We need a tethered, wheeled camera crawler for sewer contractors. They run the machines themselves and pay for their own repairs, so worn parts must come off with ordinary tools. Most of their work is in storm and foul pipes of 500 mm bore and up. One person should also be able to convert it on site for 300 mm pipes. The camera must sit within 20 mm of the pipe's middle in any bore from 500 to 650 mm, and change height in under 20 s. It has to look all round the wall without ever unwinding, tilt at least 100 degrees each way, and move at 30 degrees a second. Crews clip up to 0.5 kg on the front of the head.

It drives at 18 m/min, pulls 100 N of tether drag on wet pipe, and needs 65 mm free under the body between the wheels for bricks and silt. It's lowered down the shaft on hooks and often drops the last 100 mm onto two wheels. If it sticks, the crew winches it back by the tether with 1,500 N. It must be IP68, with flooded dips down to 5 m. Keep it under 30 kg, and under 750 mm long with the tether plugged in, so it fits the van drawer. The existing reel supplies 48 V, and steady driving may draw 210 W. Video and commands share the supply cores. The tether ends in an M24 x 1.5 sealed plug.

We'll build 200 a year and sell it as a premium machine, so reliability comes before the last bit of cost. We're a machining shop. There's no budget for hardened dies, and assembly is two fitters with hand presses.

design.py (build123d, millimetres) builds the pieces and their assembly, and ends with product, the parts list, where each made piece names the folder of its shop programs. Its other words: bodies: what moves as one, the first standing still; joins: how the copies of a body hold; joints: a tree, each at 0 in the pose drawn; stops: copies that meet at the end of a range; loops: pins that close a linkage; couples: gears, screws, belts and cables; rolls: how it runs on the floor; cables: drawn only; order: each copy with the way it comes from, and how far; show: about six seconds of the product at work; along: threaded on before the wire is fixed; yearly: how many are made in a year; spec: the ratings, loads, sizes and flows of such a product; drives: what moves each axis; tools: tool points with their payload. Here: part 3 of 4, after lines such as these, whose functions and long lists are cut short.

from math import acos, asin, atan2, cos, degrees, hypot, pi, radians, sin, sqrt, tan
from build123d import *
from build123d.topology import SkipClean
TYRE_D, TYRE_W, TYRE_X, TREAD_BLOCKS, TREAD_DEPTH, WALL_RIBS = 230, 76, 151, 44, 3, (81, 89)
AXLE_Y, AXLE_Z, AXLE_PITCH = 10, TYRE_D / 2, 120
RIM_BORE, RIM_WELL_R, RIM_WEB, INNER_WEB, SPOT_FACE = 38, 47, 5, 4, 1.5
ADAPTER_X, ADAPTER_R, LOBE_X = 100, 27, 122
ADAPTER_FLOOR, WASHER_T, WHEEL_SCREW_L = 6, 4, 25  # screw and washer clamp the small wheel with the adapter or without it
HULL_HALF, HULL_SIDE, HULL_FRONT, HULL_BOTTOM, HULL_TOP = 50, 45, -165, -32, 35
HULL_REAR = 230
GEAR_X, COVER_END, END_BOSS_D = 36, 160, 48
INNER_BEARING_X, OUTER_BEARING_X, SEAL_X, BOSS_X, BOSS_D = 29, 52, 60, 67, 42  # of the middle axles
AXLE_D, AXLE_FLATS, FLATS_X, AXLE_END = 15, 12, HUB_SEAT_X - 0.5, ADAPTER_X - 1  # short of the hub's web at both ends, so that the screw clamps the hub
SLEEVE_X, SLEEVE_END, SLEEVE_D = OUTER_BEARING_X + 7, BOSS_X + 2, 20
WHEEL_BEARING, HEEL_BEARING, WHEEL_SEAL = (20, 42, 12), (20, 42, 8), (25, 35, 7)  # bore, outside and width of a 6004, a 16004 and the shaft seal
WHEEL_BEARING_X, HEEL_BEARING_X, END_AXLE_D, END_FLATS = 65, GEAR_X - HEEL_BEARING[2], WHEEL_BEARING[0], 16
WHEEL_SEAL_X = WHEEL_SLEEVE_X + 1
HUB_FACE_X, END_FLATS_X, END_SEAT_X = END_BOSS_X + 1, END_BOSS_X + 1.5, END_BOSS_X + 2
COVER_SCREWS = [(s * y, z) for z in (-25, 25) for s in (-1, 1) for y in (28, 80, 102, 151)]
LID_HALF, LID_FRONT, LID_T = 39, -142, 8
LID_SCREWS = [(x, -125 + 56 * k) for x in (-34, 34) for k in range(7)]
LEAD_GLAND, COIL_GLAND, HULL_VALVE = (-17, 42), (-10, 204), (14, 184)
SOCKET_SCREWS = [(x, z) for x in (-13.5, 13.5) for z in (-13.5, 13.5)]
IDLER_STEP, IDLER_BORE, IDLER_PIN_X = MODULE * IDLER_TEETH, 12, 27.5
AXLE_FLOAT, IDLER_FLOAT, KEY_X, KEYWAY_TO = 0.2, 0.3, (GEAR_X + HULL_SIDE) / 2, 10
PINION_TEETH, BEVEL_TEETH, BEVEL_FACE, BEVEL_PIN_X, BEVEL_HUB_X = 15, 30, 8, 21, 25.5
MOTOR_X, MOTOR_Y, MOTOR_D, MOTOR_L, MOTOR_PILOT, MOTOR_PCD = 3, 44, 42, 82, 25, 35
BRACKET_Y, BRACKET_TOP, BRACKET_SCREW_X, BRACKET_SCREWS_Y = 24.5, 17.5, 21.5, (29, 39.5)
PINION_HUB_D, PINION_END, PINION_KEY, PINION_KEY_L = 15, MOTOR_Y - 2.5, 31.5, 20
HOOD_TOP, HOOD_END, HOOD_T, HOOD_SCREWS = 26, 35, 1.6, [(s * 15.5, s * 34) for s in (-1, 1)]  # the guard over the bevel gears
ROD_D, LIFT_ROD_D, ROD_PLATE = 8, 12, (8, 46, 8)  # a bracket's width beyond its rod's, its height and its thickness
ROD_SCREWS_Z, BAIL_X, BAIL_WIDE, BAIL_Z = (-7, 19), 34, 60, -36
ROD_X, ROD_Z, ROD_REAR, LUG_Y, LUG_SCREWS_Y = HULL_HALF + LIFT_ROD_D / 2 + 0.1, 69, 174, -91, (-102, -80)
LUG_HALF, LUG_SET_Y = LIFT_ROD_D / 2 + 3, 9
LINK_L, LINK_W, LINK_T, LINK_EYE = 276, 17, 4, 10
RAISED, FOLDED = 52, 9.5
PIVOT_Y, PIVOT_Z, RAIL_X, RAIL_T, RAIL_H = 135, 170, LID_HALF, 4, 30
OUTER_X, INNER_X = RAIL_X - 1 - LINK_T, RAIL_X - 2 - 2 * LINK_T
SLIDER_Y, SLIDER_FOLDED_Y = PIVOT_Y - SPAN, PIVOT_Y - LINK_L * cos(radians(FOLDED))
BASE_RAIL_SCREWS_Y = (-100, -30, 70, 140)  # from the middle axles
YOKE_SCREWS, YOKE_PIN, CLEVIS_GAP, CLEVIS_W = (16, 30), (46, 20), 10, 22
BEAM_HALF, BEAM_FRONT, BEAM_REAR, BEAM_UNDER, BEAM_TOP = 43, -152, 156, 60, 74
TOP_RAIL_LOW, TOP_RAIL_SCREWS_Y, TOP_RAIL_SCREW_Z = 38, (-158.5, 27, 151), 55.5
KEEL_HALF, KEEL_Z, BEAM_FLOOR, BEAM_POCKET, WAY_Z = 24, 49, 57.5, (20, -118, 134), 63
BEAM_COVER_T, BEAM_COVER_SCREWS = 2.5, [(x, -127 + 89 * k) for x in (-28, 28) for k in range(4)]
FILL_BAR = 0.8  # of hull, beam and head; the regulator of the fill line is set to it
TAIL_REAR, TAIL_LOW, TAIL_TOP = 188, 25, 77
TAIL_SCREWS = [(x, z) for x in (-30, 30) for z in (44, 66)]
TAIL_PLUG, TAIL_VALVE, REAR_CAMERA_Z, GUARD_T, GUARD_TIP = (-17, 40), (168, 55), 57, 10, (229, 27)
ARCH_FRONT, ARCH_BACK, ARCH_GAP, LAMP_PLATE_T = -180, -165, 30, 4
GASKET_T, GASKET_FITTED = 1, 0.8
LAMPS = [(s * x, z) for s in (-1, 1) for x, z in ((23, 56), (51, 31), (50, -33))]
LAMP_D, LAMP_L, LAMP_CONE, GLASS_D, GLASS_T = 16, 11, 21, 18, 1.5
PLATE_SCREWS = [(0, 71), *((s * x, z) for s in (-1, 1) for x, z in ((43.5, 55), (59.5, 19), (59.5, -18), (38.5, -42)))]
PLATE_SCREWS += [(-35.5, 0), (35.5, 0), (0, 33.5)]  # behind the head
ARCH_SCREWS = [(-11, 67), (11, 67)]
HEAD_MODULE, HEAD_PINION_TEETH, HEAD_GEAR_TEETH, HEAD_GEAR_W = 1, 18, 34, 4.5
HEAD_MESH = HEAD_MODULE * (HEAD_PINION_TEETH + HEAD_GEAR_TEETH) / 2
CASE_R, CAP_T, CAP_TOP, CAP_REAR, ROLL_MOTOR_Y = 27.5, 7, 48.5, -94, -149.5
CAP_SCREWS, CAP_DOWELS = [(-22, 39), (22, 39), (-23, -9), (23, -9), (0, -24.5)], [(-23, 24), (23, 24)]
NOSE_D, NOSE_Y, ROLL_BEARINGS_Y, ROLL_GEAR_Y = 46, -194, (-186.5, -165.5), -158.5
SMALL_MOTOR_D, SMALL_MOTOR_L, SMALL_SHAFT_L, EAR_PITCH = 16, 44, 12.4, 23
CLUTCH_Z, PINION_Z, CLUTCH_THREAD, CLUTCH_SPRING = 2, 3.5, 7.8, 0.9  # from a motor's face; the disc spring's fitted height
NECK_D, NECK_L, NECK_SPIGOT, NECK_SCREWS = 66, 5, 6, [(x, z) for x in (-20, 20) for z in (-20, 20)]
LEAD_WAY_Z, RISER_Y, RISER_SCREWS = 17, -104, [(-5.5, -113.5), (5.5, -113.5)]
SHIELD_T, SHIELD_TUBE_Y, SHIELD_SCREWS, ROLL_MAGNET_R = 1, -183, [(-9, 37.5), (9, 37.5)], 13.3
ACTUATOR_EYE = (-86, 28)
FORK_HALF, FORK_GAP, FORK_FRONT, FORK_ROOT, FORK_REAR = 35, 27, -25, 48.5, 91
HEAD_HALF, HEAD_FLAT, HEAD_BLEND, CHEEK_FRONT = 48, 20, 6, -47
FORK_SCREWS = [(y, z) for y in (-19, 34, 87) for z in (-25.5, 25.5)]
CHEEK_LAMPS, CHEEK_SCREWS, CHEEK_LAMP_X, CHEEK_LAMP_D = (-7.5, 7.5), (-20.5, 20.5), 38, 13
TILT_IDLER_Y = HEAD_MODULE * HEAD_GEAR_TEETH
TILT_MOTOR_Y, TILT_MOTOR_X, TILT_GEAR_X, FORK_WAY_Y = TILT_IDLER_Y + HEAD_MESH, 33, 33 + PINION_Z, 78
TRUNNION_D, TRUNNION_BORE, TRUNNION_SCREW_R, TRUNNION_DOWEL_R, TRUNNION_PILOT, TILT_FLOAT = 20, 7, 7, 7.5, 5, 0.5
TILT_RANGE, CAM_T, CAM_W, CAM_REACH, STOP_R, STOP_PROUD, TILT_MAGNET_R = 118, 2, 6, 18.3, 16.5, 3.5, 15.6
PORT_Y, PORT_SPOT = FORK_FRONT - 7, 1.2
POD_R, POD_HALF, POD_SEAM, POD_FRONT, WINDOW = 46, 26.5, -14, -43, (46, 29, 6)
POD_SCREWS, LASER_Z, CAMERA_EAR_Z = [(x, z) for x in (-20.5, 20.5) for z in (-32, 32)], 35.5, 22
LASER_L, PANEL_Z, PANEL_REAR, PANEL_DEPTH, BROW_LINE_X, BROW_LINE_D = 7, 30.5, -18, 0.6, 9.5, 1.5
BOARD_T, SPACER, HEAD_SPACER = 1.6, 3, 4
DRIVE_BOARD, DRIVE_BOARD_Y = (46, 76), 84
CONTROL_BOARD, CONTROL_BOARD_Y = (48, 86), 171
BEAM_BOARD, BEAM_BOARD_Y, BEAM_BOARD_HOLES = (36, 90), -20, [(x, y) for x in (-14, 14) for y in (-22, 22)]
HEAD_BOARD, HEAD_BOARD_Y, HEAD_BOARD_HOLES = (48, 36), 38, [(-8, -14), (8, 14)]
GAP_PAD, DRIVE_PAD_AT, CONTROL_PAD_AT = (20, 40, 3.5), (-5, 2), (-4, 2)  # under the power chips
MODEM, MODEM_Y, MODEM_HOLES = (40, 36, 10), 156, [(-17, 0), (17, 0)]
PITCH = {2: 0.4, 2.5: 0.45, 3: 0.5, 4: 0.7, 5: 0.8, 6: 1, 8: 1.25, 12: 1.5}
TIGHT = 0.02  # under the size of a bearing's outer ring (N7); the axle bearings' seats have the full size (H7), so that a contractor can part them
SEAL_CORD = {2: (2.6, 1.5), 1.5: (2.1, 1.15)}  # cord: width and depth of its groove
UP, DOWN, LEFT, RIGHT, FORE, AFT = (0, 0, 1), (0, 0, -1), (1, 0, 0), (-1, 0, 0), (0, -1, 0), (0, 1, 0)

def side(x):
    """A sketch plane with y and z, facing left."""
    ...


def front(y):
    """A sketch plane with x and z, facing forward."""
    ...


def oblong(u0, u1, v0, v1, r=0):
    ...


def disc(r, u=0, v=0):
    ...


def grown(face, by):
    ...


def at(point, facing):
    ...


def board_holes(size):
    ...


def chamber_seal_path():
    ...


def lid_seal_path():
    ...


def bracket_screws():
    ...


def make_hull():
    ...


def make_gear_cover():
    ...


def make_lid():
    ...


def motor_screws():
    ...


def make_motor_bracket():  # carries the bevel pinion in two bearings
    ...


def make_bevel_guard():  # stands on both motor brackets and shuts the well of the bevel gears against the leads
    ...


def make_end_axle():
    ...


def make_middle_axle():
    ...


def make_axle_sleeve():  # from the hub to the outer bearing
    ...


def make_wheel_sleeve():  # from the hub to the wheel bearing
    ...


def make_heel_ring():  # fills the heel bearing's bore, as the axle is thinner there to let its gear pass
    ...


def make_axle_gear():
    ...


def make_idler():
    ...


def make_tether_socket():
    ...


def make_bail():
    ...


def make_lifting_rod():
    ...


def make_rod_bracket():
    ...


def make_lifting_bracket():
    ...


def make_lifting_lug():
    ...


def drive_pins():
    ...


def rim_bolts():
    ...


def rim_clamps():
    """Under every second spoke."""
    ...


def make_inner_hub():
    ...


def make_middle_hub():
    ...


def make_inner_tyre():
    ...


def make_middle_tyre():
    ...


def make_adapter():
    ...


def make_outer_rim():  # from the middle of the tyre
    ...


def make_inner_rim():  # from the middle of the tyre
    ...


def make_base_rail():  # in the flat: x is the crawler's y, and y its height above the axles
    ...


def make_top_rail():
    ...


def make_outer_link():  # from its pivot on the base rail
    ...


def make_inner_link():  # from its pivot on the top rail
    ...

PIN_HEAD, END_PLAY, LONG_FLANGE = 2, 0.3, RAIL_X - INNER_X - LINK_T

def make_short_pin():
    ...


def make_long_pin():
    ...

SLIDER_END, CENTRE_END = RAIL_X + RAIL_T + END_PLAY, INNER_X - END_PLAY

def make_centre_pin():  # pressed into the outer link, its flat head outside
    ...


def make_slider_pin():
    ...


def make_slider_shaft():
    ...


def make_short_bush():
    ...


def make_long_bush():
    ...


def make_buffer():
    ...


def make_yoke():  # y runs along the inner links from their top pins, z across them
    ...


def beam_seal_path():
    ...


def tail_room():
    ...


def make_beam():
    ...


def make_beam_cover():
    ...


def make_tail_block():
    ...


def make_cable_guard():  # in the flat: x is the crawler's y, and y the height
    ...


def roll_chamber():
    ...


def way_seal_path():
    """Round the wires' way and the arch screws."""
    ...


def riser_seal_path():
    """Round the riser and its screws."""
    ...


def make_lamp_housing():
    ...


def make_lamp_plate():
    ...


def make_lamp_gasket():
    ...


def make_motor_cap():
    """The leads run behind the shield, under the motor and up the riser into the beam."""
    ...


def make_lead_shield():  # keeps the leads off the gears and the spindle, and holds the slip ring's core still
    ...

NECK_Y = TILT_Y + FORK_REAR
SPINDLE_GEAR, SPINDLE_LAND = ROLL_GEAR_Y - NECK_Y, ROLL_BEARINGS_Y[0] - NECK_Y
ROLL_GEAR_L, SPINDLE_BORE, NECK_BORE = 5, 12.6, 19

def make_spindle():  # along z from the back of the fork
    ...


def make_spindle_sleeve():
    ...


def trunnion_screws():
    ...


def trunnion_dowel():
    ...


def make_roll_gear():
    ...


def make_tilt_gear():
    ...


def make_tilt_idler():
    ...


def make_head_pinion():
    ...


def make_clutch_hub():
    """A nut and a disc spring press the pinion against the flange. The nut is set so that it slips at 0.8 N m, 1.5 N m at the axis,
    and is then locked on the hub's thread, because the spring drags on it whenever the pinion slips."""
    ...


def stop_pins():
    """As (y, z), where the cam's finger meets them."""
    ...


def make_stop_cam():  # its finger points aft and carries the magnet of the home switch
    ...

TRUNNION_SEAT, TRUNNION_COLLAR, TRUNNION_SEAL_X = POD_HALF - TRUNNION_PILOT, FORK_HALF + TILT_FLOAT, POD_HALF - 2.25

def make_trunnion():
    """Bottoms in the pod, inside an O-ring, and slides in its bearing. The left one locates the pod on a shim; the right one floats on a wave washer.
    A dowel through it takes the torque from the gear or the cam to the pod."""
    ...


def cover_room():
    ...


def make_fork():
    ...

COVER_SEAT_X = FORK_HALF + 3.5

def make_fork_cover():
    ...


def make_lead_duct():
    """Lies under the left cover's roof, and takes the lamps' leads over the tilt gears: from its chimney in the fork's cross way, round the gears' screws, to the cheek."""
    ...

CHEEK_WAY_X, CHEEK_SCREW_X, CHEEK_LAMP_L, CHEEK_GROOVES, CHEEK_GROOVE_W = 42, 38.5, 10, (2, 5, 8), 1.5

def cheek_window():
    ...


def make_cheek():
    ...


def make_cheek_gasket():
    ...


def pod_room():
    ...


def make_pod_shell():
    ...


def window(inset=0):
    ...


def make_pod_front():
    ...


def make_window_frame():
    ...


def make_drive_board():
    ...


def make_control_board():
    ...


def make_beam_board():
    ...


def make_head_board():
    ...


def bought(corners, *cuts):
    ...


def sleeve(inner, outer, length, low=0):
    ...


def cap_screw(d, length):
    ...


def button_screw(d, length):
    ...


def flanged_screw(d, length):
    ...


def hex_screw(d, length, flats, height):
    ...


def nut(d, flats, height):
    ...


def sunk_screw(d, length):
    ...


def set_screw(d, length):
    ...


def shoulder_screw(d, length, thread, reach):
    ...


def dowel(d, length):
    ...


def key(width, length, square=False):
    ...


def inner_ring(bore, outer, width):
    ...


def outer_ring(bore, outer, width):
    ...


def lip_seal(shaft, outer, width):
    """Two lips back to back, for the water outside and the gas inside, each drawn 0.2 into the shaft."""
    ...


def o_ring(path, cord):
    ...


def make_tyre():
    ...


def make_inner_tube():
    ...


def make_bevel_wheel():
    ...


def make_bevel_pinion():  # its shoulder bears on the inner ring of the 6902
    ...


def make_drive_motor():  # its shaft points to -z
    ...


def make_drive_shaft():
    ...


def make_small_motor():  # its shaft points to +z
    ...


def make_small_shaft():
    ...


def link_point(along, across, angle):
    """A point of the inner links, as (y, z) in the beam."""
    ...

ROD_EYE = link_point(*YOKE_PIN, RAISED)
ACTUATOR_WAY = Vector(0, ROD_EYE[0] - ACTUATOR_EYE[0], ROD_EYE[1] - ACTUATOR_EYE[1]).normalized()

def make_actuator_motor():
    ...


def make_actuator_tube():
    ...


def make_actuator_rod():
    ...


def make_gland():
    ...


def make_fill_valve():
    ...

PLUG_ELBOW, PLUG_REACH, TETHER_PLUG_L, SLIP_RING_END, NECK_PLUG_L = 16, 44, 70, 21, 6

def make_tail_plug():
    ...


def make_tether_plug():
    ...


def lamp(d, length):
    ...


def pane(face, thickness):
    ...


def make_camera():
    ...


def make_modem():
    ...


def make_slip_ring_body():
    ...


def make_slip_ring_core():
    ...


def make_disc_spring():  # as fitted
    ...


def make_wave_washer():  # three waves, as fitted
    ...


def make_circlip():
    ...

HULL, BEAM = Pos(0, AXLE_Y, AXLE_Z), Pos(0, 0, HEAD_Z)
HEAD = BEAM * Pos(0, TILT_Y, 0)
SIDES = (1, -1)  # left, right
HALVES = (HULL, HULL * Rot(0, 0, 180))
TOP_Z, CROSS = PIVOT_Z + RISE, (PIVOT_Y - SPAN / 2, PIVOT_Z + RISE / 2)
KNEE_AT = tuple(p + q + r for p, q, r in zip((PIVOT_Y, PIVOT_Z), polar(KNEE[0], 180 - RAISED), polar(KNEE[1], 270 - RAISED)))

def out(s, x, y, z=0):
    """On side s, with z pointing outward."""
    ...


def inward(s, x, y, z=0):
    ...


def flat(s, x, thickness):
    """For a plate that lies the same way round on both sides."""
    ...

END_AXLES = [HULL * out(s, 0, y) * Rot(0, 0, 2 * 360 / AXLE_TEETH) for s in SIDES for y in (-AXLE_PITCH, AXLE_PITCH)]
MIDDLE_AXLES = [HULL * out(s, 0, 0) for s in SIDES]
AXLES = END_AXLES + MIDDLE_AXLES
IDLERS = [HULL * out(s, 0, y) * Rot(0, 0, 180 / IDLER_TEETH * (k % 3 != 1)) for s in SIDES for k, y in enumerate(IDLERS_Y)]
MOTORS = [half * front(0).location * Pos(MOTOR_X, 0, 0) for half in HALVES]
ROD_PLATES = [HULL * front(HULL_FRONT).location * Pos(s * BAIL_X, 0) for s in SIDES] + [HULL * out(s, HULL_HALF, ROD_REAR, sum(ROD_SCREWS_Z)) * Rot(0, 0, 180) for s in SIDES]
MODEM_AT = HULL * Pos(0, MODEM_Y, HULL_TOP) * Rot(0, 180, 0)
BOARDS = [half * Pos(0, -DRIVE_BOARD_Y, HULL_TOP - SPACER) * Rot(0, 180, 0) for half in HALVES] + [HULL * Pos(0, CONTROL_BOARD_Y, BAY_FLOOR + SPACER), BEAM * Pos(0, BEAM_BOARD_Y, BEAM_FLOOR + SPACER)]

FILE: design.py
BOARD_POSTS = [place * Pos(*p) for place, holes in zip(BOARDS, (*map(board_holes, (DRIVE_BOARD, DRIVE_BOARD, CONTROL_BOARD)), BEAM_BOARD_HOLES)) for p in holes]
HEAD_BOARD_AT = HEAD * out(-1, FORK_HALF + HEAD_SPACER, HEAD_BOARD_Y)
ACTUATOR = BEAM * Location(Plane(origin=(0, *ACTUATOR_EYE), x_dir=LEFT, z_dir=ACTUATOR_WAY))
SPINDLE = BEAM * Location(Plane(origin=(0, NECK_Y, 0), x_dir=UP, z_dir=AFT))
SMALL_MOTORS = [BEAM * front(ROLL_MOTOR_Y).location * Pos(0, HEAD_MESH), HEAD * out(1, TILT_MOTOR_X, TILT_MOTOR_Y) * Rot(0, 0, 90)]
SMALL_SHAFTS = [SMALL_MOTORS[0], SMALL_MOTORS[1] * Rot(0, 0, -90)]
ROLL_GEAR_AT, CAM_AT = SPINDLE * Pos(0, 0, SPINDLE_GEAR + ROLL_GEAR_L - HEAD_GEAR_W), HEAD * out(-1, TILT_GEAR_X, 0)
SHIELD_AT, LUGS = BEAM * front(ROLL_MOTOR_Y).location, [Pos(0, LUG_Y, 0) * h for h in HALVES]
PIN_ENDS = [out(s, SLIDER_END, SLIDER_Y, z) for z in (TOP_Z, PIVOT_Z) for s in SIDES] + [inward(s, CENTRE_END, *CROSS) for s in SIDES]
HEAD_SIDES = (HEAD, HEAD * Rot(0, 180, 0))
TAIL_PLUG_AT = BEAM * Pos(TAIL_PLUG[0], TAIL_REAR, TAIL_PLUG[1]) * Rot(-90, 0, 0)
SOCKET = HULL * at((0, HULL_REAR, 0), AFT)
GROOVED = SEAL_CORD[1.5][1] - 0.575, SEAL_CORD[2][1] - 0.75  # depth of a cord's middle

if __name__ == "__main__":
    cover, bracket, end_axle, middle_axle, axle_gear, idler = make_gear_cover(), make_motor_bracket(), make_end_axle(), make_middle_axle(), make_axle_gear(), make_idler()
    inner_hub, middle_hub, inner_tyre, middle_tyre, adapter = make_inner_hub(), make_middle_hub(), make_inner_tyre(), make_middle_tyre(), make_adapter()
    outer_rim, inner_rim, tyre, tube = make_outer_rim(), make_inner_rim(), make_tyre(), make_inner_tube()
    rod_bracket, lifting_rod, lug = make_rod_bracket(), make_lifting_rod(), make_lifting_lug()
    base_rail, top_rail, outer_link, inner_link, buffer = make_base_rail(), make_top_rail(), make_outer_link(), make_inner_link(), make_buffer()
    short_pin, long_pin, slider_pin, short_bush, long_bush = make_short_pin(), make_long_pin(), make_slider_pin(), make_short_bush(), make_long_bush()
    pinion, trunnion, fork_cover, cheek, drive_board = make_head_pinion(), make_trunnion(), make_fork_cover(), make_cheek(), make_drive_board()
    bevel_wheel, bevel_pinion, motor, motor_shaft, small_motor, small_shaft = make_bevel_wheel(), make_bevel_pinion(), make_drive_motor(), make_drive_shaft(), make_small_motor(), make_small_shaft()
    gland, valve, axle_sleeve, wheel_sleeve, centre_pin, clutch_hub = make_gland(), make_fill_valve(), make_axle_sleeve(), make_wheel_sleeve(), make_centre_pin(), make_clutch_hub()

    def many(part, places):
        return [place * part for place in places]

    assembly = Compound(children=[
        HULL * make_hull(),  # Hull-1
        *many(cover, HALVES),  # Gear cover
        *many(o_ring(chamber_seal_path(), 2), [h * side(HULL_SIDE - GROOVED[1]).location for h in HALVES]),  # Gear cover seal
        *many(sunk_screw(4, 12), [HULL * out(s, HULL_HALF, y, z) for s in SIDES for y, z in COVER_SCREWS if z < 0 or y not in LUG_SCREWS_Y]),  # Gear cover screw
        HULL * make_lid(),  # Lid-1
        HULL * Pos(0, 0, HULL_TOP - GROOVED[1]) * o_ring(lid_seal_path(), 2),  # Lid seal-1
        *many(cap_screw(4, 12), [HULL * Pos(x, y, HULL_TOP + LID_T - 4.2) for x, y in LID_SCREWS]),  # Lid screw
        *many(gland, [HULL * Pos(*p, HULL_TOP + LID_T) for p in (LEAD_GLAND, COIL_GLAND)]),  # Cable gland
        *many(valve, [HULL * Pos(*HULL_VALVE, HULL_TOP + LID_T), BEAM * out(1, BEAM_HALF, *TAIL_VALVE), HEAD * Pos(0, FORK_WAY_Y, FORK_HALF)]),  # Fill valve
        SOCKET * make_tether_socket(),  # Tether socket-1
        SOCKET * Pos(0, 0, -GROOVED[1]) * o_ring(disc(13), 2),  # Socket seal-1
        *many(cap_screw(4, 12), [SOCKET * Pos(x, y, 6) for x, y in SOCKET_SCREWS]),  # Socket screw
        SOCKET * bought([(0, 6), (7.95, 6), (7.95, 22), (0, 22)]),  # Socket insert-1
        SOCKET * make_tether_plug(),  # Tether plug-1
        *many(bracket, HALVES),  # Motor bracket

        *many(cap_screw(4, 45), [HULL * Pos(x, y, BRACKET_TOP) for x, y in bracket_screws()]),  # Bracket screw
        *many(motor, [m * Pos(0, 0, MOTOR_Y) for m in MOTORS]),  # Drive motor
        *many(motor_shaft, [m * Pos(0, 0, MOTOR_Y) for m in MOTORS]),  # Drive motor shaft
        *many(button_screw(4, 25), [h * at((x, -BRACKET_Y, z), AFT) for h in HALVES for x, z in motor_screws()]),  # Motor screw
        *many(bevel_pinion, MOTORS),  # Bevel pinion
        *many(key(2, PINION_KEY_L), [m * side(-4.8).location * Pos(0, PINION_KEY) * Rot(0, 0, 90) for m in MOTORS]),  # Motor key
        *many(outer_ring(15, 28, 7), [m * Pos(0, 0, BRACKET_Y) for m in MOTORS]),  # Pinion bearing outer ring
        *many(inner_ring(15, 28, 7), [m * Pos(0, 0, BRACKET_Y) for m in MOTORS]),  # Pinion bearing inner ring
        *many(outer_ring(15, 24, 5), [m * Pos(0, 0, PINION_END - 5) for m in MOTORS]),  # Pinion heel bearing outer ring
        *many(inner_ring(15, 24, 5), [m * Pos(0, 0, PINION_END - 5) for m in MOTORS]),  # Pinion heel bearing inner ring
        HULL * make_bevel_guard(),  # Bevel guard-1
        *many(button_screw(3, 16), [HULL * Pos(*p, HOOD_TOP) for p in HOOD_SCREWS]),  # Bevel guard screw
        *many(bevel_wheel, [a * Pos(0, 0, MOTOR_X) for a in MIDDLE_AXLES]),  # Bevel wheel
        *many(dowel(4, 20), [a * at((-10, 0, BEVEL_PIN_X), LEFT) for a in MIDDLE_AXLES]),  # Bevel pin
        *many(end_axle, END_AXLES),  # End axle
        *many(middle_axle, MIDDLE_AXLES),  # Middle axle
        *many(axle_gear, [a * Pos(0, 0, GEAR_X + AXLE_FLOAT) for a in AXLES]),  # Axle gear
        *many(key(5, 8, True), [a * side(AXLE_D / 2 - 3).location * Pos(0, KEY_X) * Rot(0, 0, 90) for a in AXLES]),  # Axle key
        *many(outer_ring(15, 28, 7), [a * Pos(0, 0, x) for x in (INNER_BEARING_X, OUTER_BEARING_X) for a in MIDDLE_AXLES]),  # Axle bearing outer ring
        *many(inner_ring(15, 28, 7), [a * Pos(0, 0, x) for x in (INNER_BEARING_X, OUTER_BEARING_X) for a in MIDDLE_AXLES]),  # Axle bearing inner ring
        *many(lip_seal(SLEEVE_D, 30, 7), [a * Pos(0, 0, SEAL_X) for a in MIDDLE_AXLES]),  # Axle seal
        *many(axle_sleeve, [a * Pos(0, 0, SLEEVE_END) * Rot(180, 0, 0) for a in MIDDLE_AXLES]),  # Axle sleeve
        *many(outer_ring(*HEEL_BEARING), [a * Pos(0, 0, HEEL_BEARING_X) for a in END_AXLES]),  # Heel bearing outer ring
        *many(inner_ring(*HEEL_BEARING), [a * Pos(0, 0, HEEL_BEARING_X) for a in END_AXLES]),  # Heel bearing inner ring
        *many(make_heel_ring(), [a * Pos(0, 0, HEEL_BEARING_X) for a in END_AXLES]),  # Heel ring
        *many(outer_ring(*WHEEL_BEARING), [a * Pos(0, 0, WHEEL_BEARING_X) for a in END_AXLES]),  # Wheel bearing outer ring
        *many(inner_ring(*WHEEL_BEARING), [a * Pos(0, 0, WHEEL_BEARING_X) for a in END_AXLES]),  # Wheel bearing inner ring
        *many(lip_seal(*WHEEL_SEAL), [a * Pos(0, 0, WHEEL_SEAL_X) for a in END_AXLES]),  # Wheel seal
        *many(wheel_sleeve, [a * Pos(0, 0, HUB_FACE_X) * Rot(180, 0, 0) for a in END_AXLES]),  # Wheel sleeve
        *many(idler, [i * Pos(0, 0, GEAR_X + IDLER_FLOAT / 2) for i in IDLERS]),  # Idler
        *many(sleeve(8.05, IDLER_BORE + TIGHT, 8), [i * Pos(0, 0, GEAR_X + 0.5) for i in IDLERS]),  # Idler bearing
        *many(dowel(8 + TIGHT, 20), [i * Pos(0, 0, IDLER_PIN_X) for i in IDLERS]),  # Idler pin
        *many(inner_hub, END_AXLES),  # Inner hub
        *many(inner_tyre, END_AXLES),  # Inner tyre
        *many(middle_hub, MIDDLE_AXLES),  # Middle hub
        *many(middle_tyre, MIDDLE_AXLES),  # Middle tyre
        *many(sleeve(8.4, 21, WASHER_T), [a * Pos(0, 0, ADAPTER_X) for a in MIDDLE_AXLES]),  # Middle washer
        *many(cap_screw(8, 20), [a * Pos(0, 0, ADAPTER_X + WASHER_T) for a in MIDDLE_AXLES]),  # Middle screw
        *many(adapter, END_AXLES),  # Adapter
        *many(dowel(6, 16), [a * Pos(*p, ADAPTER_X - 8) for a in END_AXLES for p in drive_pins()]),  # Drive pin
        *many(sleeve(8.4, 23, WASHER_T), [a * Pos(0, 0, ADAPTER_X + ADAPTER_FLOOR) for a in END_AXLES]),  # Adapter washer
        *many(cap_screw(8, WHEEL_SCREW_L), [a * Pos(0, 0, ADAPTER_X + ADAPTER_FLOOR + WASHER_T) for a in END_AXLES]),  # Adapter screw
        *many(inner_rim, [a * Pos(0, 0, TYRE_X) for a in END_AXLES]),  # Inner rim
        *many(outer_rim, [a * Pos(0, 0, TYRE_X) for a in END_AXLES]),  # Outer rim
        *many(tyre, [a * Pos(0, 0, TYRE_X) for a in END_AXLES]),  # Tyre
        *many(tube, [a * Pos(0, 0, TYRE_X) for a in END_AXLES]),  # Inner tube
        *many(cap_screw(6, 20), [a * Pos(*p, TYRE_X + RIM_WEB - SPOT_FACE) for a in END_AXLES for p in rim_bolts()]),  # Rim screw
        *many(cap_screw(5, 12), [a * at((*p, TYRE_X - INNER_WEB), DOWN) for a in END_AXLES for p in rim_clamps()]),  # Rim clamp screw
        HULL * make_bail(),  # Bail-1
        *many(make_lifting_bracket(), ROD_PLATES[2:]),  # Lifting bracket
        *many(rod_bracket, ROD_PLATES[:2]),  # Rod bracket
        *many(cap_screw(5, 16), [p * Pos(0, z, ROD_PLATE[2]) for p in ROD_PLATES for z in ROD_SCREWS_Z]),  # Rod bracket screw
        *many(lifting_rod, [HULL * Pos(s * ROD_X, 0, 0) for s in SIDES]),  # Lifting rod
        *many(lug, LUGS),  # Lifting lug
        *many(set_screw(4, 4), [p * at((ROD_X - LIFT_ROD_D / 2 - 4, LUG_SET_Y, ROD_Z), RIGHT) for p in LUGS]),  # Lug set screw
        *many(cap_screw(4, 16), [HULL * out(s, HULL_HALF + 5, y, COVER_SCREWS[-1][1]) for s in SIDES for y in LUG_SCREWS_Y]),  # Lug screw
        *many(drive_board, BOARDS[:2]),  # Drive board
        BOARDS[2] * make_control_board(),  # Control board-1
        BOARDS[3] * make_beam_board(),  # Beam board-1
        *many(sleeve(3.2, 6, SPACER, -SPACER), BOARD_POSTS),  # Board spacer
        *many(pane(oblong(-GAP_PAD[0] / 2, GAP_PAD[0] / 2, -GAP_PAD[1] / 2, GAP_PAD[1] / 2), GAP_PAD[2]), [b * Pos(*p, -SPACER) for b, p in zip(BOARDS, (DRIVE_PAD_AT, DRIVE_PAD_AT, CONTROL_PAD_AT))]),  # Gap pad
        *many(cap_screw(3, 8), [p * Pos(0, 0, BOARD_T) for p in BOARD_POSTS]),  # Board screw
        MODEM_AT * make_modem(),  # Modem-1
        *many(cap_screw(3, 5), [MODEM_AT * Pos(*p, BOARD_T) for p in MODEM_HOLES]),  # Modem screw
        *many(base_rail, [Pos(0, 0, AXLE_Z) * flat(s, RAIL_X, RAIL_T) for s in SIDES]),  # Base rail
        *many(button_screw(4, 10), [HULL * out(s, RAIL_X + RAIL_T, y, HULL_TOP + LID_T / 2) for s in SIDES for y in BASE_RAIL_SCREWS_Y]),  # Base rail screw
        *many(outer_link, [flat(s, OUTER_X, LINK_T) * Pos(PIVOT_Y, PIVOT_Z) * Rot(0, 0, 180 - RAISED) for s in SIDES]),  # Outer link
        *many(inner_link, [side(s * INNER_X).location * Pos(PIVOT_Y, TOP_Z) * Rot(0, 0, 180 + RAISED) * Rot(90 - 90 * s, 0, 0) for s in SIDES]),  # Inner link
        *many(short_pin, [out(s, RAIL_X, PIVOT_Y, PIVOT_Z) for s in SIDES]),  # Short pin
        *many(centre_pin, [out(s, 0, *CROSS) for s in SIDES]),  # Centre pin
        *many(long_pin, [out(s, RAIL_X, PIVOT_Y, TOP_Z) for s in SIDES]),  # Long pin
        *many(slider_pin, [out(s, 0, SLIDER_Y, TOP_Z) for s in SIDES]),  # Slider pin
        out(1, 0, SLIDER_Y, PIVOT_Z) * make_slider_shaft(),  # Slider shaft-1
        *many(short_bush, [inward(s, x + LINK_T, *p) for x, p in ((OUTER_X, (PIVOT_Y, PIVOT_Z)), (INNER_X, CROSS)) for s in SIDES] + [out(s, RAIL_X, SLIDER_Y, TOP_Z) for s in SIDES]),  # Short bush
        *many(long_bush, [inward(s, INNER_X + LINK_T, PIVOT_Y, TOP_Z) for s in SIDES] + [out(s, RAIL_X, SLIDER_Y, PIVOT_Z) for s in SIDES]),  # Long bush
        *many(flanged_screw(5, 10), [out(s, RAIL_X + RAIL_T, PIVOT_Y, z) for s, z in ((1, PIVOT_Z), (-1, PIVOT_Z), (1, TOP_Z))]),  # Pivot screw
        *many(sleeve(5.3, 15, 1.2), PIN_ENDS),  # Slider washer
        *many(button_screw(5, 8), [p * Pos(0, 0, 1.2) for p in PIN_ENDS]),  # Slider screw
        *many(buffer, [inward(s, OUTER_X, *KNEE_AT) for s in SIDES]),  # Buffer
        *many(button_screw(4, 10), [inward(s, OUTER_X - 6, *KNEE_AT) for s in SIDES]),  # Buffer screw
        Pos(0, PIVOT_Y, TOP_Z) * Rot(180 + RAISED, 0, 0) * make_yoke(),  # Yoke-1
        *many(sunk_screw(4, 12), [BEAM * out(s, INNER_X + LINK_T, *link_point(a, 0, RAISED)) for s in SIDES for a in YOKE_SCREWS]),  # Yoke screw
        ACTUATOR * make_actuator_motor(),  # Actuator motor-1
        ACTUATOR * make_actuator_tube(),  # Actuator tube-1
        ACTUATOR * make_actuator_rod(),  # Actuator rod-1
        *many(sleeve(6.02, 8.02, CLEVIS_GAP - 0.4), [BEAM * out(1, 0.2 - CLEVIS_GAP / 2, *p) for p in (ACTUATOR_EYE, ROD_EYE)]),  # Eye bush
        *many(shoulder_screw(6, 16, 5, 6), [BEAM * out(1, CLEVIS_W / 2, *p) for p in (ACTUATOR_EYE, ROD_EYE)]),  # Clevis screw
        *many(top_rail, [BEAM * flat(s, RAIL_X, RAIL_T) for s in SIDES]),  # Top rail
        *many(button_screw(4, 10), [BEAM * out(s, BEAM_HALF, y, TOP_RAIL_SCREW_Z) for s in SIDES for y in TOP_RAIL_SCREWS_Y][:-1]),  # Top rail screw
        BEAM * flat(-1, BEAM_HALF, GUARD_T) * make_cable_guard(),  # Cable guard-1
        out(-1, BEAM_HALF + GUARD_T, PIVOT_Y, TOP_Z) * button_screw(5, 20),  # Guard pivot screw-1
        BEAM * out(-1, BEAM_HALF + GUARD_T, TOP_RAIL_SCREWS_Y[2], TOP_RAIL_SCREW_Z) * button_screw(4, 20),  # Guard screw-1
        BEAM * out(-1, BEAM_HALF + GUARD_T, *GUARD_TIP) * button_screw(4, 8),  # Guard tip screw-1
        BEAM * make_beam(),  # Beam-1
        BEAM * make_beam_cover(),  # Beam cover-1
        BEAM * Pos(0, 0, BEAM_TOP - GROOVED[1]) * o_ring(beam_seal_path(), 2),  # Beam seal-1
        *many(sunk_screw(3, 8), [BEAM * Pos(x, y, BEAM_TOP + BEAM_COVER_T) for x, y in BEAM_COVER_SCREWS]),  # Beam cover screw
        BEAM * make_tail_block(),  # Tail block-1
        BEAM * front(BEAM_REAR + GROOVED[0]).location * o_ring(grown(tail_room(), 2.1), 1.5),  # Tail seal-1
        *many(cap_screw(4, 30), [BEAM * at((x, TAIL_REAR - 8, z), AFT) for x, z in TAIL_SCREWS]),  # Tail screw
        BEAM * at((0, TAIL_REAR, REAR_CAMERA_Z), AFT) * bought([(0, -18), (9.97, -18), (9.97, 0), (11.5, 0), (11.5, 2, -0.5), (8, 2), (7, 0.5), (0, 0.5)]),  # Rear camera-1
        TAIL_PLUG_AT * make_tail_plug(),  # Tail plug-1
        BEAM * make_lamp_housing(),  # Lamp housing-1
        BEAM * front(BEAM_FRONT - GROOVED[0]).location * o_ring(way_seal_path(), 1.5),  # Wire way seal-1
        *many(cap_screw(4, 45), [BEAM * at((x, BEAM_POCKET[1], z), AFT) for x, z in ARCH_SCREWS]),  # Arch screw
        *many(lamp(LAMP_D, LAMP_L), [BEAM * at((x, ARCH_FRONT, z), FORE) for x, z in LAMPS]),  # Arch lamp
        *many(pane(disc(GLASS_D / 2), GLASS_T), [BEAM * at((x, ARCH_FRONT - GASKET_FITTED, z), FORE) for x, z in LAMPS]),  # Lamp glass
        BEAM * front(ARCH_FRONT + (GASKET_T - GASKET_FITTED) / 2).location * make_lamp_gasket(),  # Lamp gasket-1
        BEAM * front(ARCH_FRONT - GASKET_FITTED).location * make_lamp_plate(),  # Lamp plate-1
        *many(sunk_screw(2.5, 10), [BEAM * at((x, ARCH_FRONT - GASKET_FITTED - LAMP_PLATE_T, z), FORE) for x, z in PLATE_SCREWS]),  # Lamp plate screw
        BEAM * make_motor_cap(),  # Motor cap-1
        BEAM * front(BEAM_FRONT - GROOVED[0]).location * o_ring(grown(roll_chamber(), 2.1), 1.5),  # Motor cap seal-1
        *many(cap_screw(2.5, 12), [BEAM * at((x, BEAM_FRONT + CAP_T, z), AFT) for x, z in CAP_SCREWS]),  # Motor cap screw
        *many(dowel(3, 12), [BEAM * at((x, BEAM_FRONT - 6, z), AFT) for x, z in CAP_DOWELS]),  # Motor cap dowel
        BEAM * Pos(0, 0, KEEL_Z - GROOVED[0]) * o_ring(riser_seal_path(), 1.5),  # Riser seal-1
        *many(cap_screw(4, 16), [BEAM * Pos(x, y, BEAM_FLOOR) for x, y in RISER_SCREWS]),  # Riser screw
        SHIELD_AT * make_lead_shield(),  # Lead shield-1
        *many(cap_screw(2, 6), [SHIELD_AT * Pos(*p, SHIELD_T) for p in SHIELD_SCREWS]),  # Shield screw
        SHIELD_AT * Pos(0, -ROLL_MAGNET_R, -1.5) * pane(oblong(-2, 2, -1.5, 1.5, 0.3), 1.5),  # Home switch-1
        *many(dowel(3, 2), [ROLL_GEAR_AT * Pos(-ROLL_MAGNET_R, 0, HEAD_GEAR_W - 2), CAM_AT * Pos(-TILT_MAGNET_R, 0)]),  # Home magnet
        *many(small_motor, SMALL_MOTORS),  # Head motor
        *many(small_shaft, SMALL_SHAFTS),  # Head motor shaft
        *many(cap_screw(2, 6), [m * Pos(s * EAR_PITCH / 2, 0, 0) for m in SMALL_MOTORS for s in SIDES]),  # Head motor screw
        *many(pinion, [m * Pos(0, 0, PINION_Z) for m in SMALL_SHAFTS]),  # Head pinion
        *many(clutch_hub, SMALL_SHAFTS),  # Clutch hub
        *many(make_disc_spring(), [m * Pos(0, 0, PINION_Z + HEAD_GEAR_W) for m in SMALL_SHAFTS]),  # Clutch spring
        *many(nut(6, 10, 3), [m * Pos(0, 0, PINION_Z + HEAD_GEAR_W + CLUTCH_SPRING) for m in SMALL_SHAFTS]),  # Clutch nut
        SPINDLE * make_spindle(),  # Spindle-1
        *many(outer_ring(25, 37, 7), [SPINDLE * Pos(0, 0, y - NECK_Y) for y in ROLL_BEARINGS_Y]),  # Spindle bearing outer ring
        *many(inner_ring(25, 37, 7), [SPINDLE * Pos(0, 0, y - NECK_Y) for y in ROLL_BEARINGS_Y]),  # Spindle bearing inner ring
        BEAM * front(NOSE_Y + 7).location * lip_seal(30, 40, 7),  # Spindle seal-1
        SPINDLE * Pos(0, 0, NECK_L) * make_spindle_sleeve(),  # Spindle sleeve-1
        ROLL_GEAR_AT * make_roll_gear(),  # Roll gear-1
        SPINDLE * side(8.2).location * Pos(0, SPINDLE_GEAR + 2.55) * Rot(0, 0, 90) * key(3, 4.5),  # Spindle key-1
        SPINDLE * Pos(0, 0, SPINDLE_GEAR + ROLL_GEAR_L + 0.05) * make_circlip(),  # Spindle circlip-1
        SPINDLE * make_slip_ring_body(),  # Slip ring body-1
        SPINDLE * make_slip_ring_core(),  # Slip ring core-1
        SPINDLE * at((11.25, 0, -NECK_SPIGOT / 2), LEFT) * set_screw(3, 5),  # Slip ring screw-1
        SPINDLE * Pos(0, 0, -NECK_BORE) * dowel(8, NECK_PLUG_L),  # Neck plug-1
        HEAD * front(FORK_REAR - GROOVED[0]).location * o_ring(disc(14.5), 1.5),  # Neck seal-1
        *many(hex_screw(4, 12, 7, 2.8), [SPINDLE * Pos(x, y, NECK_L) for x, y in NECK_SCREWS]),  # Neck screw
        HEAD * make_fork(),  # Fork-1
        *many(fork_cover, HEAD_SIDES),  # Fork cover
        *many(o_ring(grown(cover_room(), 2.1), 1.5), [h * side(FORK_HALF + GROOVED[0]).location for h in HEAD_SIDES]),  # Fork cover seal
        *many(cap_screw(2.5, 8), [HEAD * out(s, COVER_SEAT_X, y, z) for s in SIDES for y, z in FORK_SCREWS]),  # Fork cover screw
        *many(sleeve(4.6, 5.6, 6), [h * at((CHEEK_WAY_X, FORK_FRONT + 0.2, 0), AFT) for h in HEAD_SIDES]),  # Lead sleeve
        HEAD * make_lead_duct(),  # Lead duct-1
        *many(make_cheek_gasket(), [h * front(FORK_FRONT).location for h in HEAD_SIDES]),  # Cheek gasket
        *many(cheek, HEAD_SIDES),  # Cheek
        *many(cap_screw(2.5, 25), [h * at((CHEEK_SCREW_X, CHEEK_FRONT + 3, z), FORE) for h in HEAD_SIDES for z in CHEEK_SCREWS]),  # Cheek screw
        *many(cap_screw(3, 4), [*(HEAD * out(s, HEAD_HALF - PORT_SPOT, PORT_Y) for s in SIDES), HEAD * Pos(0, 0, POD_R - PORT_SPOT)]),  # Port screw
        *many(lamp(CHEEK_LAMP_D, CHEEK_LAMP_L), [h * at((CHEEK_LAMP_X, CHEEK_FRONT + 3, z), FORE) for h in HEAD_SIDES for z in CHEEK_LAMPS]),  # Cheek lamp
        *many(pane(grown(cheek_window(), -0.1), 1.5), [h * front(CHEEK_FRONT + 3).location for h in HEAD_SIDES]),  # Cheek glass
        HEAD_BOARD_AT * make_head_board(),  # Head board-1
        *many(sleeve(2.2, 4, HEAD_SPACER, -HEAD_SPACER), [HEAD_BOARD_AT * Pos(*p) for p in HEAD_BOARD_HOLES]),  # Head board spacer
        *many(cap_screw(2, 10), [HEAD_BOARD_AT * Pos(*p, BOARD_T) for p in HEAD_BOARD_HOLES]),  # Head board screw
        *many(outer_ring(20, 27, 4), [HEAD * out(s, FORK_HALF - 4, 0) for s in SIDES]),  # Tilt bearing outer ring
        *many(inner_ring(20, 27, 4), [HEAD * out(s, FORK_HALF - 4, 0) for s in SIDES]),  # Tilt bearing inner ring
        *many(lip_seal(20, 24, 2.9), [HEAD * out(s, FORK_GAP + 1, 0) for s in SIDES]),  # Tilt seal
        *many(trunnion, [HEAD * out(s, 0, 0) for s in SIDES]),  # Trunnion
        *many(o_ring(disc(TRUNNION_D / 2 + GROOVED[0]), 1.5), [HEAD * out(s, TRUNNION_SEAL_X, 0) for s in SIDES]),  # Trunnion seal
        *many(dowel(2.5, 20), [HEAD * out(s, TRUNNION_SEAT - 3, 0) * Pos(*trunnion_dowel()) for s in SIDES]),  # Trunnion dowel
        HEAD * out(1, FORK_HALF, 0) * sleeve(TRUNNION_D + 0.2, 24, TILT_FLOAT),  # Tilt shim-1
        HEAD * out(-1, FORK_HALF, 0) * make_wave_washer(),  # Tilt wave washer-1
        HEAD * out(1, TILT_GEAR_X, 0) * make_tilt_gear(),  # Tilt gear-1
        *many(cap_screw(2, 25), [HEAD * out(1, TILT_GEAR_X + HEAD_GEAR_W, 0) * Pos(*p) for p in trunnion_screws()]),  # Tilt gear screw
        CAM_AT * make_stop_cam(),  # Stop cam-1
        *many(cap_screw(2, 20), [CAM_AT * Pos(*p, CAM_T) for p in trunnion_screws()]),  # Trunnion screw
        *many(dowel(3, 8), [HEAD * inward(-1, FORK_HALF + STOP_PROUD, y, z) for y, z in stop_pins()]),  # Stop pin
        HEAD * out(1, TILT_GEAR_X, TILT_IDLER_Y) * Rot(0, 0, 180 / HEAD_GEAR_TEETH) * make_tilt_idler(),  # Tilt idler-1
        HEAD * out(1, FORK_HALF + 6.1, TILT_IDLER_Y) * shoulder_screw(4, 6.1, 3, 4.5),  # Idler screw-1
        HEAD * make_pod_shell(),  # Pod shell-1
        HEAD * make_pod_front(),  # Pod front-1
        HEAD * front(POD_SEAM + GROOVED[0]).location * o_ring(grown(pod_room(), 2.1), 1.5),  # Pod seal-1
        *many(cap_screw(2.5, 12), [HEAD * at((x, POD_SEAM - 6, z), FORE) for x, z in POD_SCREWS]),  # Pod screw
        HEAD * make_camera(),  # Zoom camera-1
        *many(cap_screw(2, 6), [HEAD * at((0, POD_SEAM + 3, s * CAMERA_EAR_Z), FORE) for s in SIDES]),  # Camera screw
        *many(dowel(6, LASER_L - 0.2), [HEAD * at((0, POD_SEAM - 0.2, s * LASER_Z), FORE) for s in SIDES]),  # Laser
        HEAD * front(POD_FRONT + 4).location * pane(window(0.1), 2),  # Window-1
        HEAD * front(POD_FRONT + 2).location * make_window_frame(),  # Window frame-1
    ])


# ---------------------------------------------------------------- product
def n(piece, *numbers):
    return [f"{piece}-{k}" for k in numbers or (1,)]


def run(piece, count, part=0):
    """The copies of one side, wheel or board: the part-th run of count."""
    return n(piece, *range(part * count + 1, (part + 1) * count + 1))


def made(name, material, finish, **more):
    return {name: {"folder": name.lower().replace(" ", "_"), "material": material, "finish": finish, **more}}


def buy(what, finish, material, grams, **more):
    return {"bought": what, "finish": finish, "material": material, "grams": grams, **more}


def thread(male, d, start, end, pitch=None):
    return {"male": male, "d": d, "pitch": pitch or PITCH[d], "from": list(start), "to": list(end)}


def put(copies, way=None, travel=0, **more):
    return {"put": copies, **({"from": list(way), "travel": travel} if way else {}), **more}


def group(name, way, travel, *steps, **more):
    return [{"group": name, "steps": list(steps)}, put(["@" + name], way, travel, **more)]


def hinge(name, on, moves, point, axis=LEFT, **more):
    return {"name": name, "type": "hinge", "on": on, "moves": moves, "at": list(point), "axis": list(axis), **more}


def mesh(follows, drive, ratio, follower, driver):
    return {"follows": follows, "drive": drive, "ratio": ratio, "between": [follower, driver]}


ALU, CAST_ALU, STAINLESS, BAR, GEAR_STEEL, ACETAL = "aluminium 6061-T6", "aluminium A356", "stainless steel 304", "stainless steel 303", "case-hardening steel 16MnCr5", "acetal (POM)"
MADE = {
    (ALU, "aluminium"): ["Hull", "Gear cover", "Lid", "Motor bracket", "Inner hub", "Middle hub", "Adapter", "Yoke", "Beam", "Beam cover", "Tail block", "Cable guard", "Lamp housing", "Lamp plate",
                         "Motor cap", "Spindle", "Fork", "Fork cover", "Cheek", "Pod shell", "Pod front"],
    (CAST_ALU, "black paint"): ["Inner rim"],
    (STAINLESS, "stainless steel"): ["Bail", "Lifting rod", "Rod bracket", "Lifting bracket", "Lifting lug", "Base rail", "Top rail", "Outer link", "Inner link", "Stop cam"],
    (BAR, "stainless steel"): ["End axle", "Middle axle", "Heel ring", "Tether socket", "Short pin", "Long pin", "Centre pin", "Slider pin", "Slider shaft", "Trunnion", "Head pinion", "Tilt gear"],
    ("stainless steel 420", "stainless steel"): ["Axle sleeve", "Wheel sleeve", "Spindle sleeve"],
    (GEAR_STEEL, "blackened steel"): ["Axle gear", "Idler"],
    ("brass C360", "brass"): ["Roll gear", "Tilt idler", "Clutch hub"],
    ("PETG", "black plastic"): ["Lead shield", "Lead duct", "Bevel guard"],
    (ACETAL, "white plastic"): ["Short bush", "Long bush", "Buffer"],
    ("rubber NR", "black rubber"): ["Inner tyre", "Middle tyre"],
    ("rubber EPDM", "black rubber"): ["Lamp gasket", "Window frame"],
    ("FR4", "green plastic"): ["Drive board", "Control board", "Beam board", "Head board"],
}

STANDARD = {
    "ISO10642 M4x12": ["Gear cover screw", "Yoke screw"], "ISO10642 M3x8": ["Beam cover screw"], "ISO10642 M2.5x10": ["Lamp plate screw"],
    "ISO4762 M2x6": ["Head motor screw", "Camera screw", "Shield screw"], "ISO4762 M2x10": ["Head board screw"], "ISO4762 M2x20": ["Trunnion screw"], "ISO4762 M2x25": ["Tilt gear screw"],
    "ISO4762 M2.5x8": ["Fork cover screw"], "ISO4762 M2.5x12": ["Motor cap screw", "Pod screw"], "ISO4762 M2.5x25": ["Cheek screw"],
    "ISO4762 M3x5": ["Modem screw"], "ISO4762 M3x8": ["Board screw"],
    "ISO4762 M4x12": ["Lid screw", "Socket screw"], "ISO4762 M4x16": ["Lug screw", "Riser screw"], "ISO4762 M4x30": ["Tail screw"], "ISO4762 M4x45": ["Bracket screw", "Arch screw"],
    "ISO4762 M5x12": ["Rim clamp screw"], "ISO4762 M5x16": ["Rod bracket screw"], "ISO4762 M6x20": ["Rim screw"], "ISO4762 M8x20": ["Middle screw"], "ISO4762 M8x25": ["Adapter screw"],
    "ISO7380 M3x16": ["Bevel guard screw"], "ISO7380 M4x8": ["Guard tip screw"], "ISO7380 M4x10": ["Base rail screw", "Top rail screw", "Buffer screw"], "ISO7380 M4x20": ["Guard screw"], "ISO7380 M4x25": ["Motor screw"],
    "ISO7380 M5x8": ["Slider screw"], "ISO7380 M5x20": ["Guard pivot screw"], "ISO4017 M4x12": ["Neck screw"], "ISO4035 M6": ["Clutch nut"], "ISO4026 M4x4": ["Lug set screw"], "ISO4026 M3x5": ["Slip ring screw"],
    "ISO2338 2.5x20": ["Trunnion dowel"], "ISO2338 3x8": ["Stop pin"], "ISO2338 3x12": ["Motor cap dowel"], "ISO2338 4x20": ["Bevel pin"], "ISO2338 6x16": ["Drive pin"], "MAGNET 3x2": ["Home magnet"], "GLAND M12": ["Cable gland"],
    "BEARING 6902": ["Axle bearing outer ring", "Axle bearing inner ring", "Pinion bearing outer ring", "Pinion bearing inner ring"], "BEARING 6004": ["Wheel bearing outer ring", "Wheel bearing inner ring"],
    "BEARING 6802": ["Pinion heel bearing outer ring", "Pinion heel bearing inner ring"], "BEARING 6805": ["Spindle bearing outer ring", "Spindle bearing inner ring"],
}
O_RINGS = {"Gear cover seal": ("205 x 2", 2.5), "Lid seal": ("257 x 2", 3), "Socket seal": ("24 x 2", 0.3), "Beam seal": ("186 x 2", 2.2), "Tail seal": ("44 x 1.5", 0.3), "Wire way seal": ("22 x 1.5", 0.2),
           "Motor cap seal": ("55 x 1.5", 0.4), "Riser seal": ("22 x 1.5", 0.2), "Neck seal": ("27.5 x 1.5", 0.2), "Fork cover seal": ("86 x 1.5", 0.6), "Pod seal": ("63 x 1.5", 0.4), "Trunnion seal": ("19.5 x 1.5", 0.1)}
DRIVE_MOTOR = "brushless DC motor 42 mm with gear head, 36 V 65 W, 100:1, 6.5 N m at 65 rpm, with Hall encoder"
HEAD_MOTOR = "DC motor 16 mm with gear head, 12 V 2 W, 1024:1, 0.5 N m at 10 rpm, with encoder"
LIFT_ACTUATOR = "inline linear actuator 12 V 12 W, 800 N, self-locking lead screw, with potentiometer, limit switches and sealed plug, IP68"
SLIP_RING, WHEEL_TYRE, THIN_BEARING = "capsule slip ring 12.5 mm, 12 ways, 2 A", "pneumatic tyre 9 x 3.00-4 with inner tube", "thin-section ball bearing 6704, 20 x 27 x 4"
NARROW_BEARING = "deep-groove ball bearing 16004, 20 x 42 x 8"
BOUGHT = {
    "Drive motor": buy(DRIVE_MOTOR, "blackened steel", "steel", 620, threads=[thread(False, 4, (x - MOTOR_X, z, 0), (x - MOTOR_X, z, 8)) for x, z in motor_screws()]),
    "Drive motor shaft": buy(DRIVE_MOTOR, "steel", "steel", 14),
    "Bevel pinion": buy("hardened bevel gear, module 1.5, 15 teeth, with a ground hub of 15 mm", "blackened steel", "hardened steel", 36),
    "Bevel wheel": buy("hardened bevel gear, module 1.5, 30 teeth", "blackened steel", "hardened steel", 62),
    "Motor key": buy("parallel key DIN 6885 A, 2 x 2 x 20", "steel", "steel", 0.6),
    "Axle key": buy("square-ended key of key steel DIN 6880, 5 x 5 x 8", "steel", "steel", 1.6),
    "Spindle key": buy("round-ended key of key steel DIN 6880, 3 x 3 x 4.5", "steel", "steel", 0.3),
    "Spindle circlip": buy("circlip DIN 471, 20 x 1.2", "blackened steel", "spring steel", 1.3),
    "Axle seal": buy("radial shaft seal 20 x 30 x 7, type DC, two opposed lips with stainless springs", "black rubber", "rubber NBR", 5),
    "Wheel seal": buy("radial shaft seal 25 x 35 x 7, type DC, two opposed lips with stainless springs", "black rubber", "rubber NBR", 6),
    "Heel bearing outer ring": buy(NARROW_BEARING, "steel", "bearing steel 100Cr6", 35),
    "Heel bearing inner ring": buy(NARROW_BEARING, "steel", "bearing steel 100Cr6", 15),
    "Spindle seal": buy("radial shaft seal 30 x 40 x 7, type DC, two opposed lips with stainless springs", "black rubber", "rubber NBR", 7),
    "Tilt seal": buy("double-acting rotary seal 20 x 24 x 3, with PTFE lips for soft shafts", "black rubber", "rubber NBR", 0.5),
    "Idler bearing": buy("drawn-cup needle bearing HK 0808, 8 x 12 x 8", "steel", "bearing steel 100Cr6", 2.7),
    "Idler pin": buy("hardened and ground dowel ISO 8734, 8 m6 x 20, 60 HRC", "steel", "bearing steel 100Cr6", 7.9),
    "Clutch spring": buy("disc spring DIN 2093 A, 12.5 x 6.2 x 0.7, free height 1", "blackened steel", "spring steel", 0.5),
    "Home switch": buy("Hall switch DRV5033 in a flat package, with leads, 3.3 V", "black plastic", "PBT-GF30", 0.1),
    "Neck plug": buy("in-line connector pair 8 mm, keyed, 6 contacts, 2 A", "black plastic", "PBT-GF30", 0.8),
    "Pivot screw": buy("flanged button head screw ISO 7380-2, M5 x 10", "stainless steel", STAINLESS, 2.8, threads=[thread(True, 5, (0, 0, 0), (0, 0, -10))]),
    "Eye bush": buy("polymer plain bearing 6 x 8 x 9.6", "white plastic", ACETAL, 0.3),
    "Lead sleeve": buy("silicone sleeve 4.6 x 5.6", "black rubber", "silicone", 0.05),
    "Middle washer": buy("heavy washer DIN 7349, 8.4 x 21 x 4", "stainless steel", STAINLESS, 9),
    "Adapter washer": buy("clamping washer DIN 6340, 8.4 x 23 x 4", "stainless steel", STAINLESS, 11),
    "Tilt shim": buy("shim ring 20.2 x 24 x 0.5", "stainless steel", STAINLESS, 0.5),
    "Tilt wave washer": buy("wave washer 20.2 x 24 x 0.2, three waves, free height 1.5", "stainless steel", "stainless spring steel 301", 0.2),
    "Slider washer": buy("washer ISO 7093, 5.3 x 15 x 1.2", "stainless steel", STAINLESS, 1.5),
    "Tyre": buy(WHEEL_TYRE, "black rubber", "rubber NR", 620),
    "Inner tube": buy(WHEEL_TYRE, "black rubber", "rubber", 130),
    "Fill valve": buy(f"capped gas fill valve M8 with sealing washer, filled to {FILL_BAR} bar", "stainless steel", STAINLESS, 7, threads=[thread(True, 8, (0, 0, 0), (0, 0, -7))]),
    "Socket insert": buy("sealed connector insert 16 mm, 4 contacts, 60 V 10 A", "black plastic", "PBT-GF30", 8),
    "Tether plug": buy("tether plug M24 x 1.5, 60 V 10 A, with fibre anchor for 200 kg, IP68", "stainless steel", STAINLESS, 110, threads=[thread(False, 24, (0, 0, 11), (0, 0, 22), 1.5)]),
    "Tail plug": buy("angled bulkhead connector M12 x 1.5, 8 contacts, 4 A, IP68", "black plastic", "PA6", 25, threads=[thread(True, 12, (0, 0, 0), (0, 0, -10))]),
    "Modem": buy("power-line Ethernet modem module with video server, 12 V 2 W", "blue plastic", "FR4", 18),
    "Board spacer": buy("nylon spacer 3.2 x 6 x 3", "white plastic", "PA6", 0.1),
    "Gap pad": buy("self-adhesive thermal gap pad 20 x 40 x 3.5, 3 W/m K", "grey plastic", "silicone", 7),
    "Head board spacer": buy("nylon spacer 2.2 x 4 x 4", "white plastic", "PA6", 0.05),
    "Actuator motor": buy(LIFT_ACTUATOR, "aluminium", "aluminium", 60),
    "Actuator tube": buy(LIFT_ACTUATOR, "black paint", "aluminium", 190),
    "Actuator rod": buy(LIFT_ACTUATOR, "chrome", STAINLESS, 55),
    "Clevis screw": buy("shoulder screw ISO 7379, 6 x 16, M5", "stainless steel", STAINLESS, 6, threads=[thread(True, 5, (0, 0, -16), (0, 0, -22))]),
    "Idler screw": buy("shoulder screw 4 x 6, M3", "stainless steel", STAINLESS, 1.5, threads=[thread(True, 3, (0, 0, -6.1), (0, 0, -10.6))]),
    "Port screw": buy("sealing screw M3 x 4, with an O-ring in its head", "stainless steel", STAINLESS, 0.6, threads=[thread(True, 3, (0, 0, 0), (0, 0, -4))]),
    "Rear camera": buy("sealed HD camera module 20 mm with LED ring, 12 V 1.5 W", "black plastic", "aluminium", 15),
    "Arch lamp": buy("LED lamp module 16 mm with reflector and driver, 12 V 1.5 W", "chrome", "aluminium", 3),
    "Cheek lamp": buy("LED lamp module 13 mm with reflector and driver, 12 V 1 W", "chrome", "aluminium", 2),
    "Lamp glass": buy("toughened glass disc 18 x 1.5", "clear", "glass", 1),
    "Cheek glass": buy("toughened glass window 31 x 15 x 1.5", "clear", "glass", 1.5),
    "Window": buy("sapphire glass window 46 x 29 x 2", "clear", "glass", 10),
    "Zoom camera": buy("10 x zoom block camera, 1920 x 1080, autofocus, 12 V 3 W", "black plastic", "PC", 110),
    "Laser": buy("sealed laser dot module 6 mm, 650 nm, class 2, 12 V 0.3 W", "blackened steel", "brass", 1.5),
    "Head motor": buy(HEAD_MOTOR, "steel", "steel", 48),
    "Head motor shaft": buy(HEAD_MOTOR, "steel", "steel", 1.1),
    "Slip ring body": buy(SLIP_RING, "black plastic", "PBT-GF30", 6),
    "Slip ring core": buy(SLIP_RING, "brass", "brass", 2),
    "Tilt bearing outer ring": buy(THIN_BEARING, "steel", "bearing steel 100Cr6", 4),
    "Tilt bearing inner ring": buy(THIN_BEARING, "steel", "bearing steel 100Cr6", 2),
}
pieces = {
    **{k: v for (material, finish), names in MADE.items() for name in names for k, v in made(name, material, finish).items()},
    **made("Outer rim", CAST_ALU, "aluminium", inside="black paint"),
    **made("Cheek gasket", "rubber EPDM", "black rubber"),
    **{name: {"bought": what, **({"finish": "stainless steel", "material": STAINLESS} if "screw" in name or name == "Drive pin" else {})} for what, names in STANDARD.items() for name in names},
    **{name: buy(f"O-ring {size}, NBR", "black rubber", "rubber NBR", grams) for name, (size, grams) in O_RINGS.items()},
    **BOUGHT,
}
pieces["Clutch hub"]["threads"] = [thread(True, 6, (0, 0, SMALL_SHAFT_L), (0, 0, CLUTCH_THREAD))]
for name, length in (("Short pin", LINK_T + 1), ("Long pin", LINK_T + LONG_FLANGE)):
    pieces[name]["threads"] = [thread(False, 5, (0, 0, RAIL_T - 0.2), (0, 0, -length - END_PLAY - PIN_HEAD))]

# Axles 1 to 4 carry the large wheels, 5 and 6 the middle ones.
WHEELS = ["left front", "left rear", "right front", "right rear", "left middle", "right middle"]
WHEEL_AT = [tuple((a * Pos(0, 0, GEAR_X)).position) for a in AXLES]
HAND = ("left", "right")
OUTWARD = (LEFT, RIGHT)
SIDE_AXLES = ((1, 5, 2), (3, 6, 4))


def axle_name(k):
    return f"End axle-{k}" if k < 5 else f"Middle axle-{k - 4}"


def wheel_joint(k):
    return {1: "left drive", 3: "right drive"}.get(k, WHEELS[k - 1] + " wheel")


def axle_bearings(k):
    """In the hull and in the gear cover, each as (bearing, copy)."""
    return [("Heel bearing", k), ("Wheel bearing", k)] if k < 5 else [("Axle bearing", k - 4), ("Axle bearing", k - 2)]


def on_axle(k, what):
    """Its seal or its sleeve."""
    return f"Wheel {what}-{k}" if k < 5 else f"Axle {what}-{k - 4}"


def wheel_body(k):
    shared = [axle_name(k), *n("Axle gear", k), *n("Axle key", k), on_axle(k, "sleeve"), *(f"{name} inner ring-{copy}" for name, copy in axle_bearings(k))]
    if k > 4:
        return shared + [f"{p}-{k - 4}" for p in ("Bevel wheel", "Bevel pin", "Middle hub", "Middle tyre", "Middle washer", "Middle screw")]
    return shared + [f"{p}-{k}" for p in ("Heel ring", "Inner hub", "Inner tyre", "Adapter", "Adapter washer", "Adapter screw", "Inner rim", "Outer rim", "Tyre", "Inner tube")] + [c for p in ("Drive pin", "Rim screw", "Rim clamp screw") for c in run(p, 4, k - 1)]


def singles(*names):
    return [f"{name}-1" for name in names]


def pairs(*names):
    return [copy for name in names for copy in n(name, 1, 2)]


CLUTCH = ("Head motor shaft", "Clutch hub", "Head pinion", "Clutch spring", "Clutch nut")
bodies = {
    "hull": n("Hull"),
    **{f"{WHEELS[k - 1]} axle": wheel_body(k) for k in range(1, 7)},
    **{f"idler {k}": [f"Idler-{k}", f"Idler bearing-{k}"] for k in range(1, 13)},
    **{f"{HAND[k - 1]} motor shaft": [f"{p}-{k}" for p in ("Drive motor shaft", "Bevel pinion", "Motor key", "Pinion bearing inner ring", "Pinion heel bearing inner ring")] for k in (1, 2)},
    **{f"{HAND[k - 1]} link": [*(f"{p}-{k}" for p in ("Outer link", "Slider pin", "Centre pin", "Buffer", "Buffer screw")), *(c for p in ("Short bush", "Slider washer", "Slider screw") for c in n(p, k, k + 4))] for k in (1, 2)},
    "inner links": [*pairs("Inner link"), *singles("Slider shaft", "Yoke"), *run("Yoke screw", 4), *run("Long bush", 4), *n("Short bush", 3, 4), *n("Slider washer", 3, 4), *n("Slider screw", 3, 4), *n("Clevis screw", 2)],
    "beam": [*singles("Beam", "Beam cover", "Beam seal", "Beam board", "Tail block", "Tail seal", "Tail plug", "Rear camera", "Cable guard", "Guard screw", "Guard pivot screw", "Guard tip screw", "Lamp housing", "Wire way seal",
                      "Lamp gasket", "Lamp plate", "Motor cap", "Motor cap seal", "Riser seal", "Lead shield", "Home switch", "Head motor", "Spindle seal", "Slip ring core", "Clevis screw"),
             *pairs("Top rail", "Long pin", "Head motor screw", "Spindle bearing outer ring", "Arch screw", "Riser screw", "Shield screw", "Motor cap dowel"), *n("Pivot screw", 3), *n("Fill valve", 2), *run("Top rail screw", 5),
             *run("Beam cover screw", len(BEAM_COVER_SCREWS)), *run("Tail screw", 4), *run("Arch lamp", 6), *run("Lamp glass", 6), *run("Lamp plate screw", len(PLATE_SCREWS)), *run("Motor cap screw", 5),
             *run("Board spacer", 4, 3), *run("Board screw", 4, 3)],
    "actuator": singles("Actuator motor", "Actuator tube", "Eye bush"),
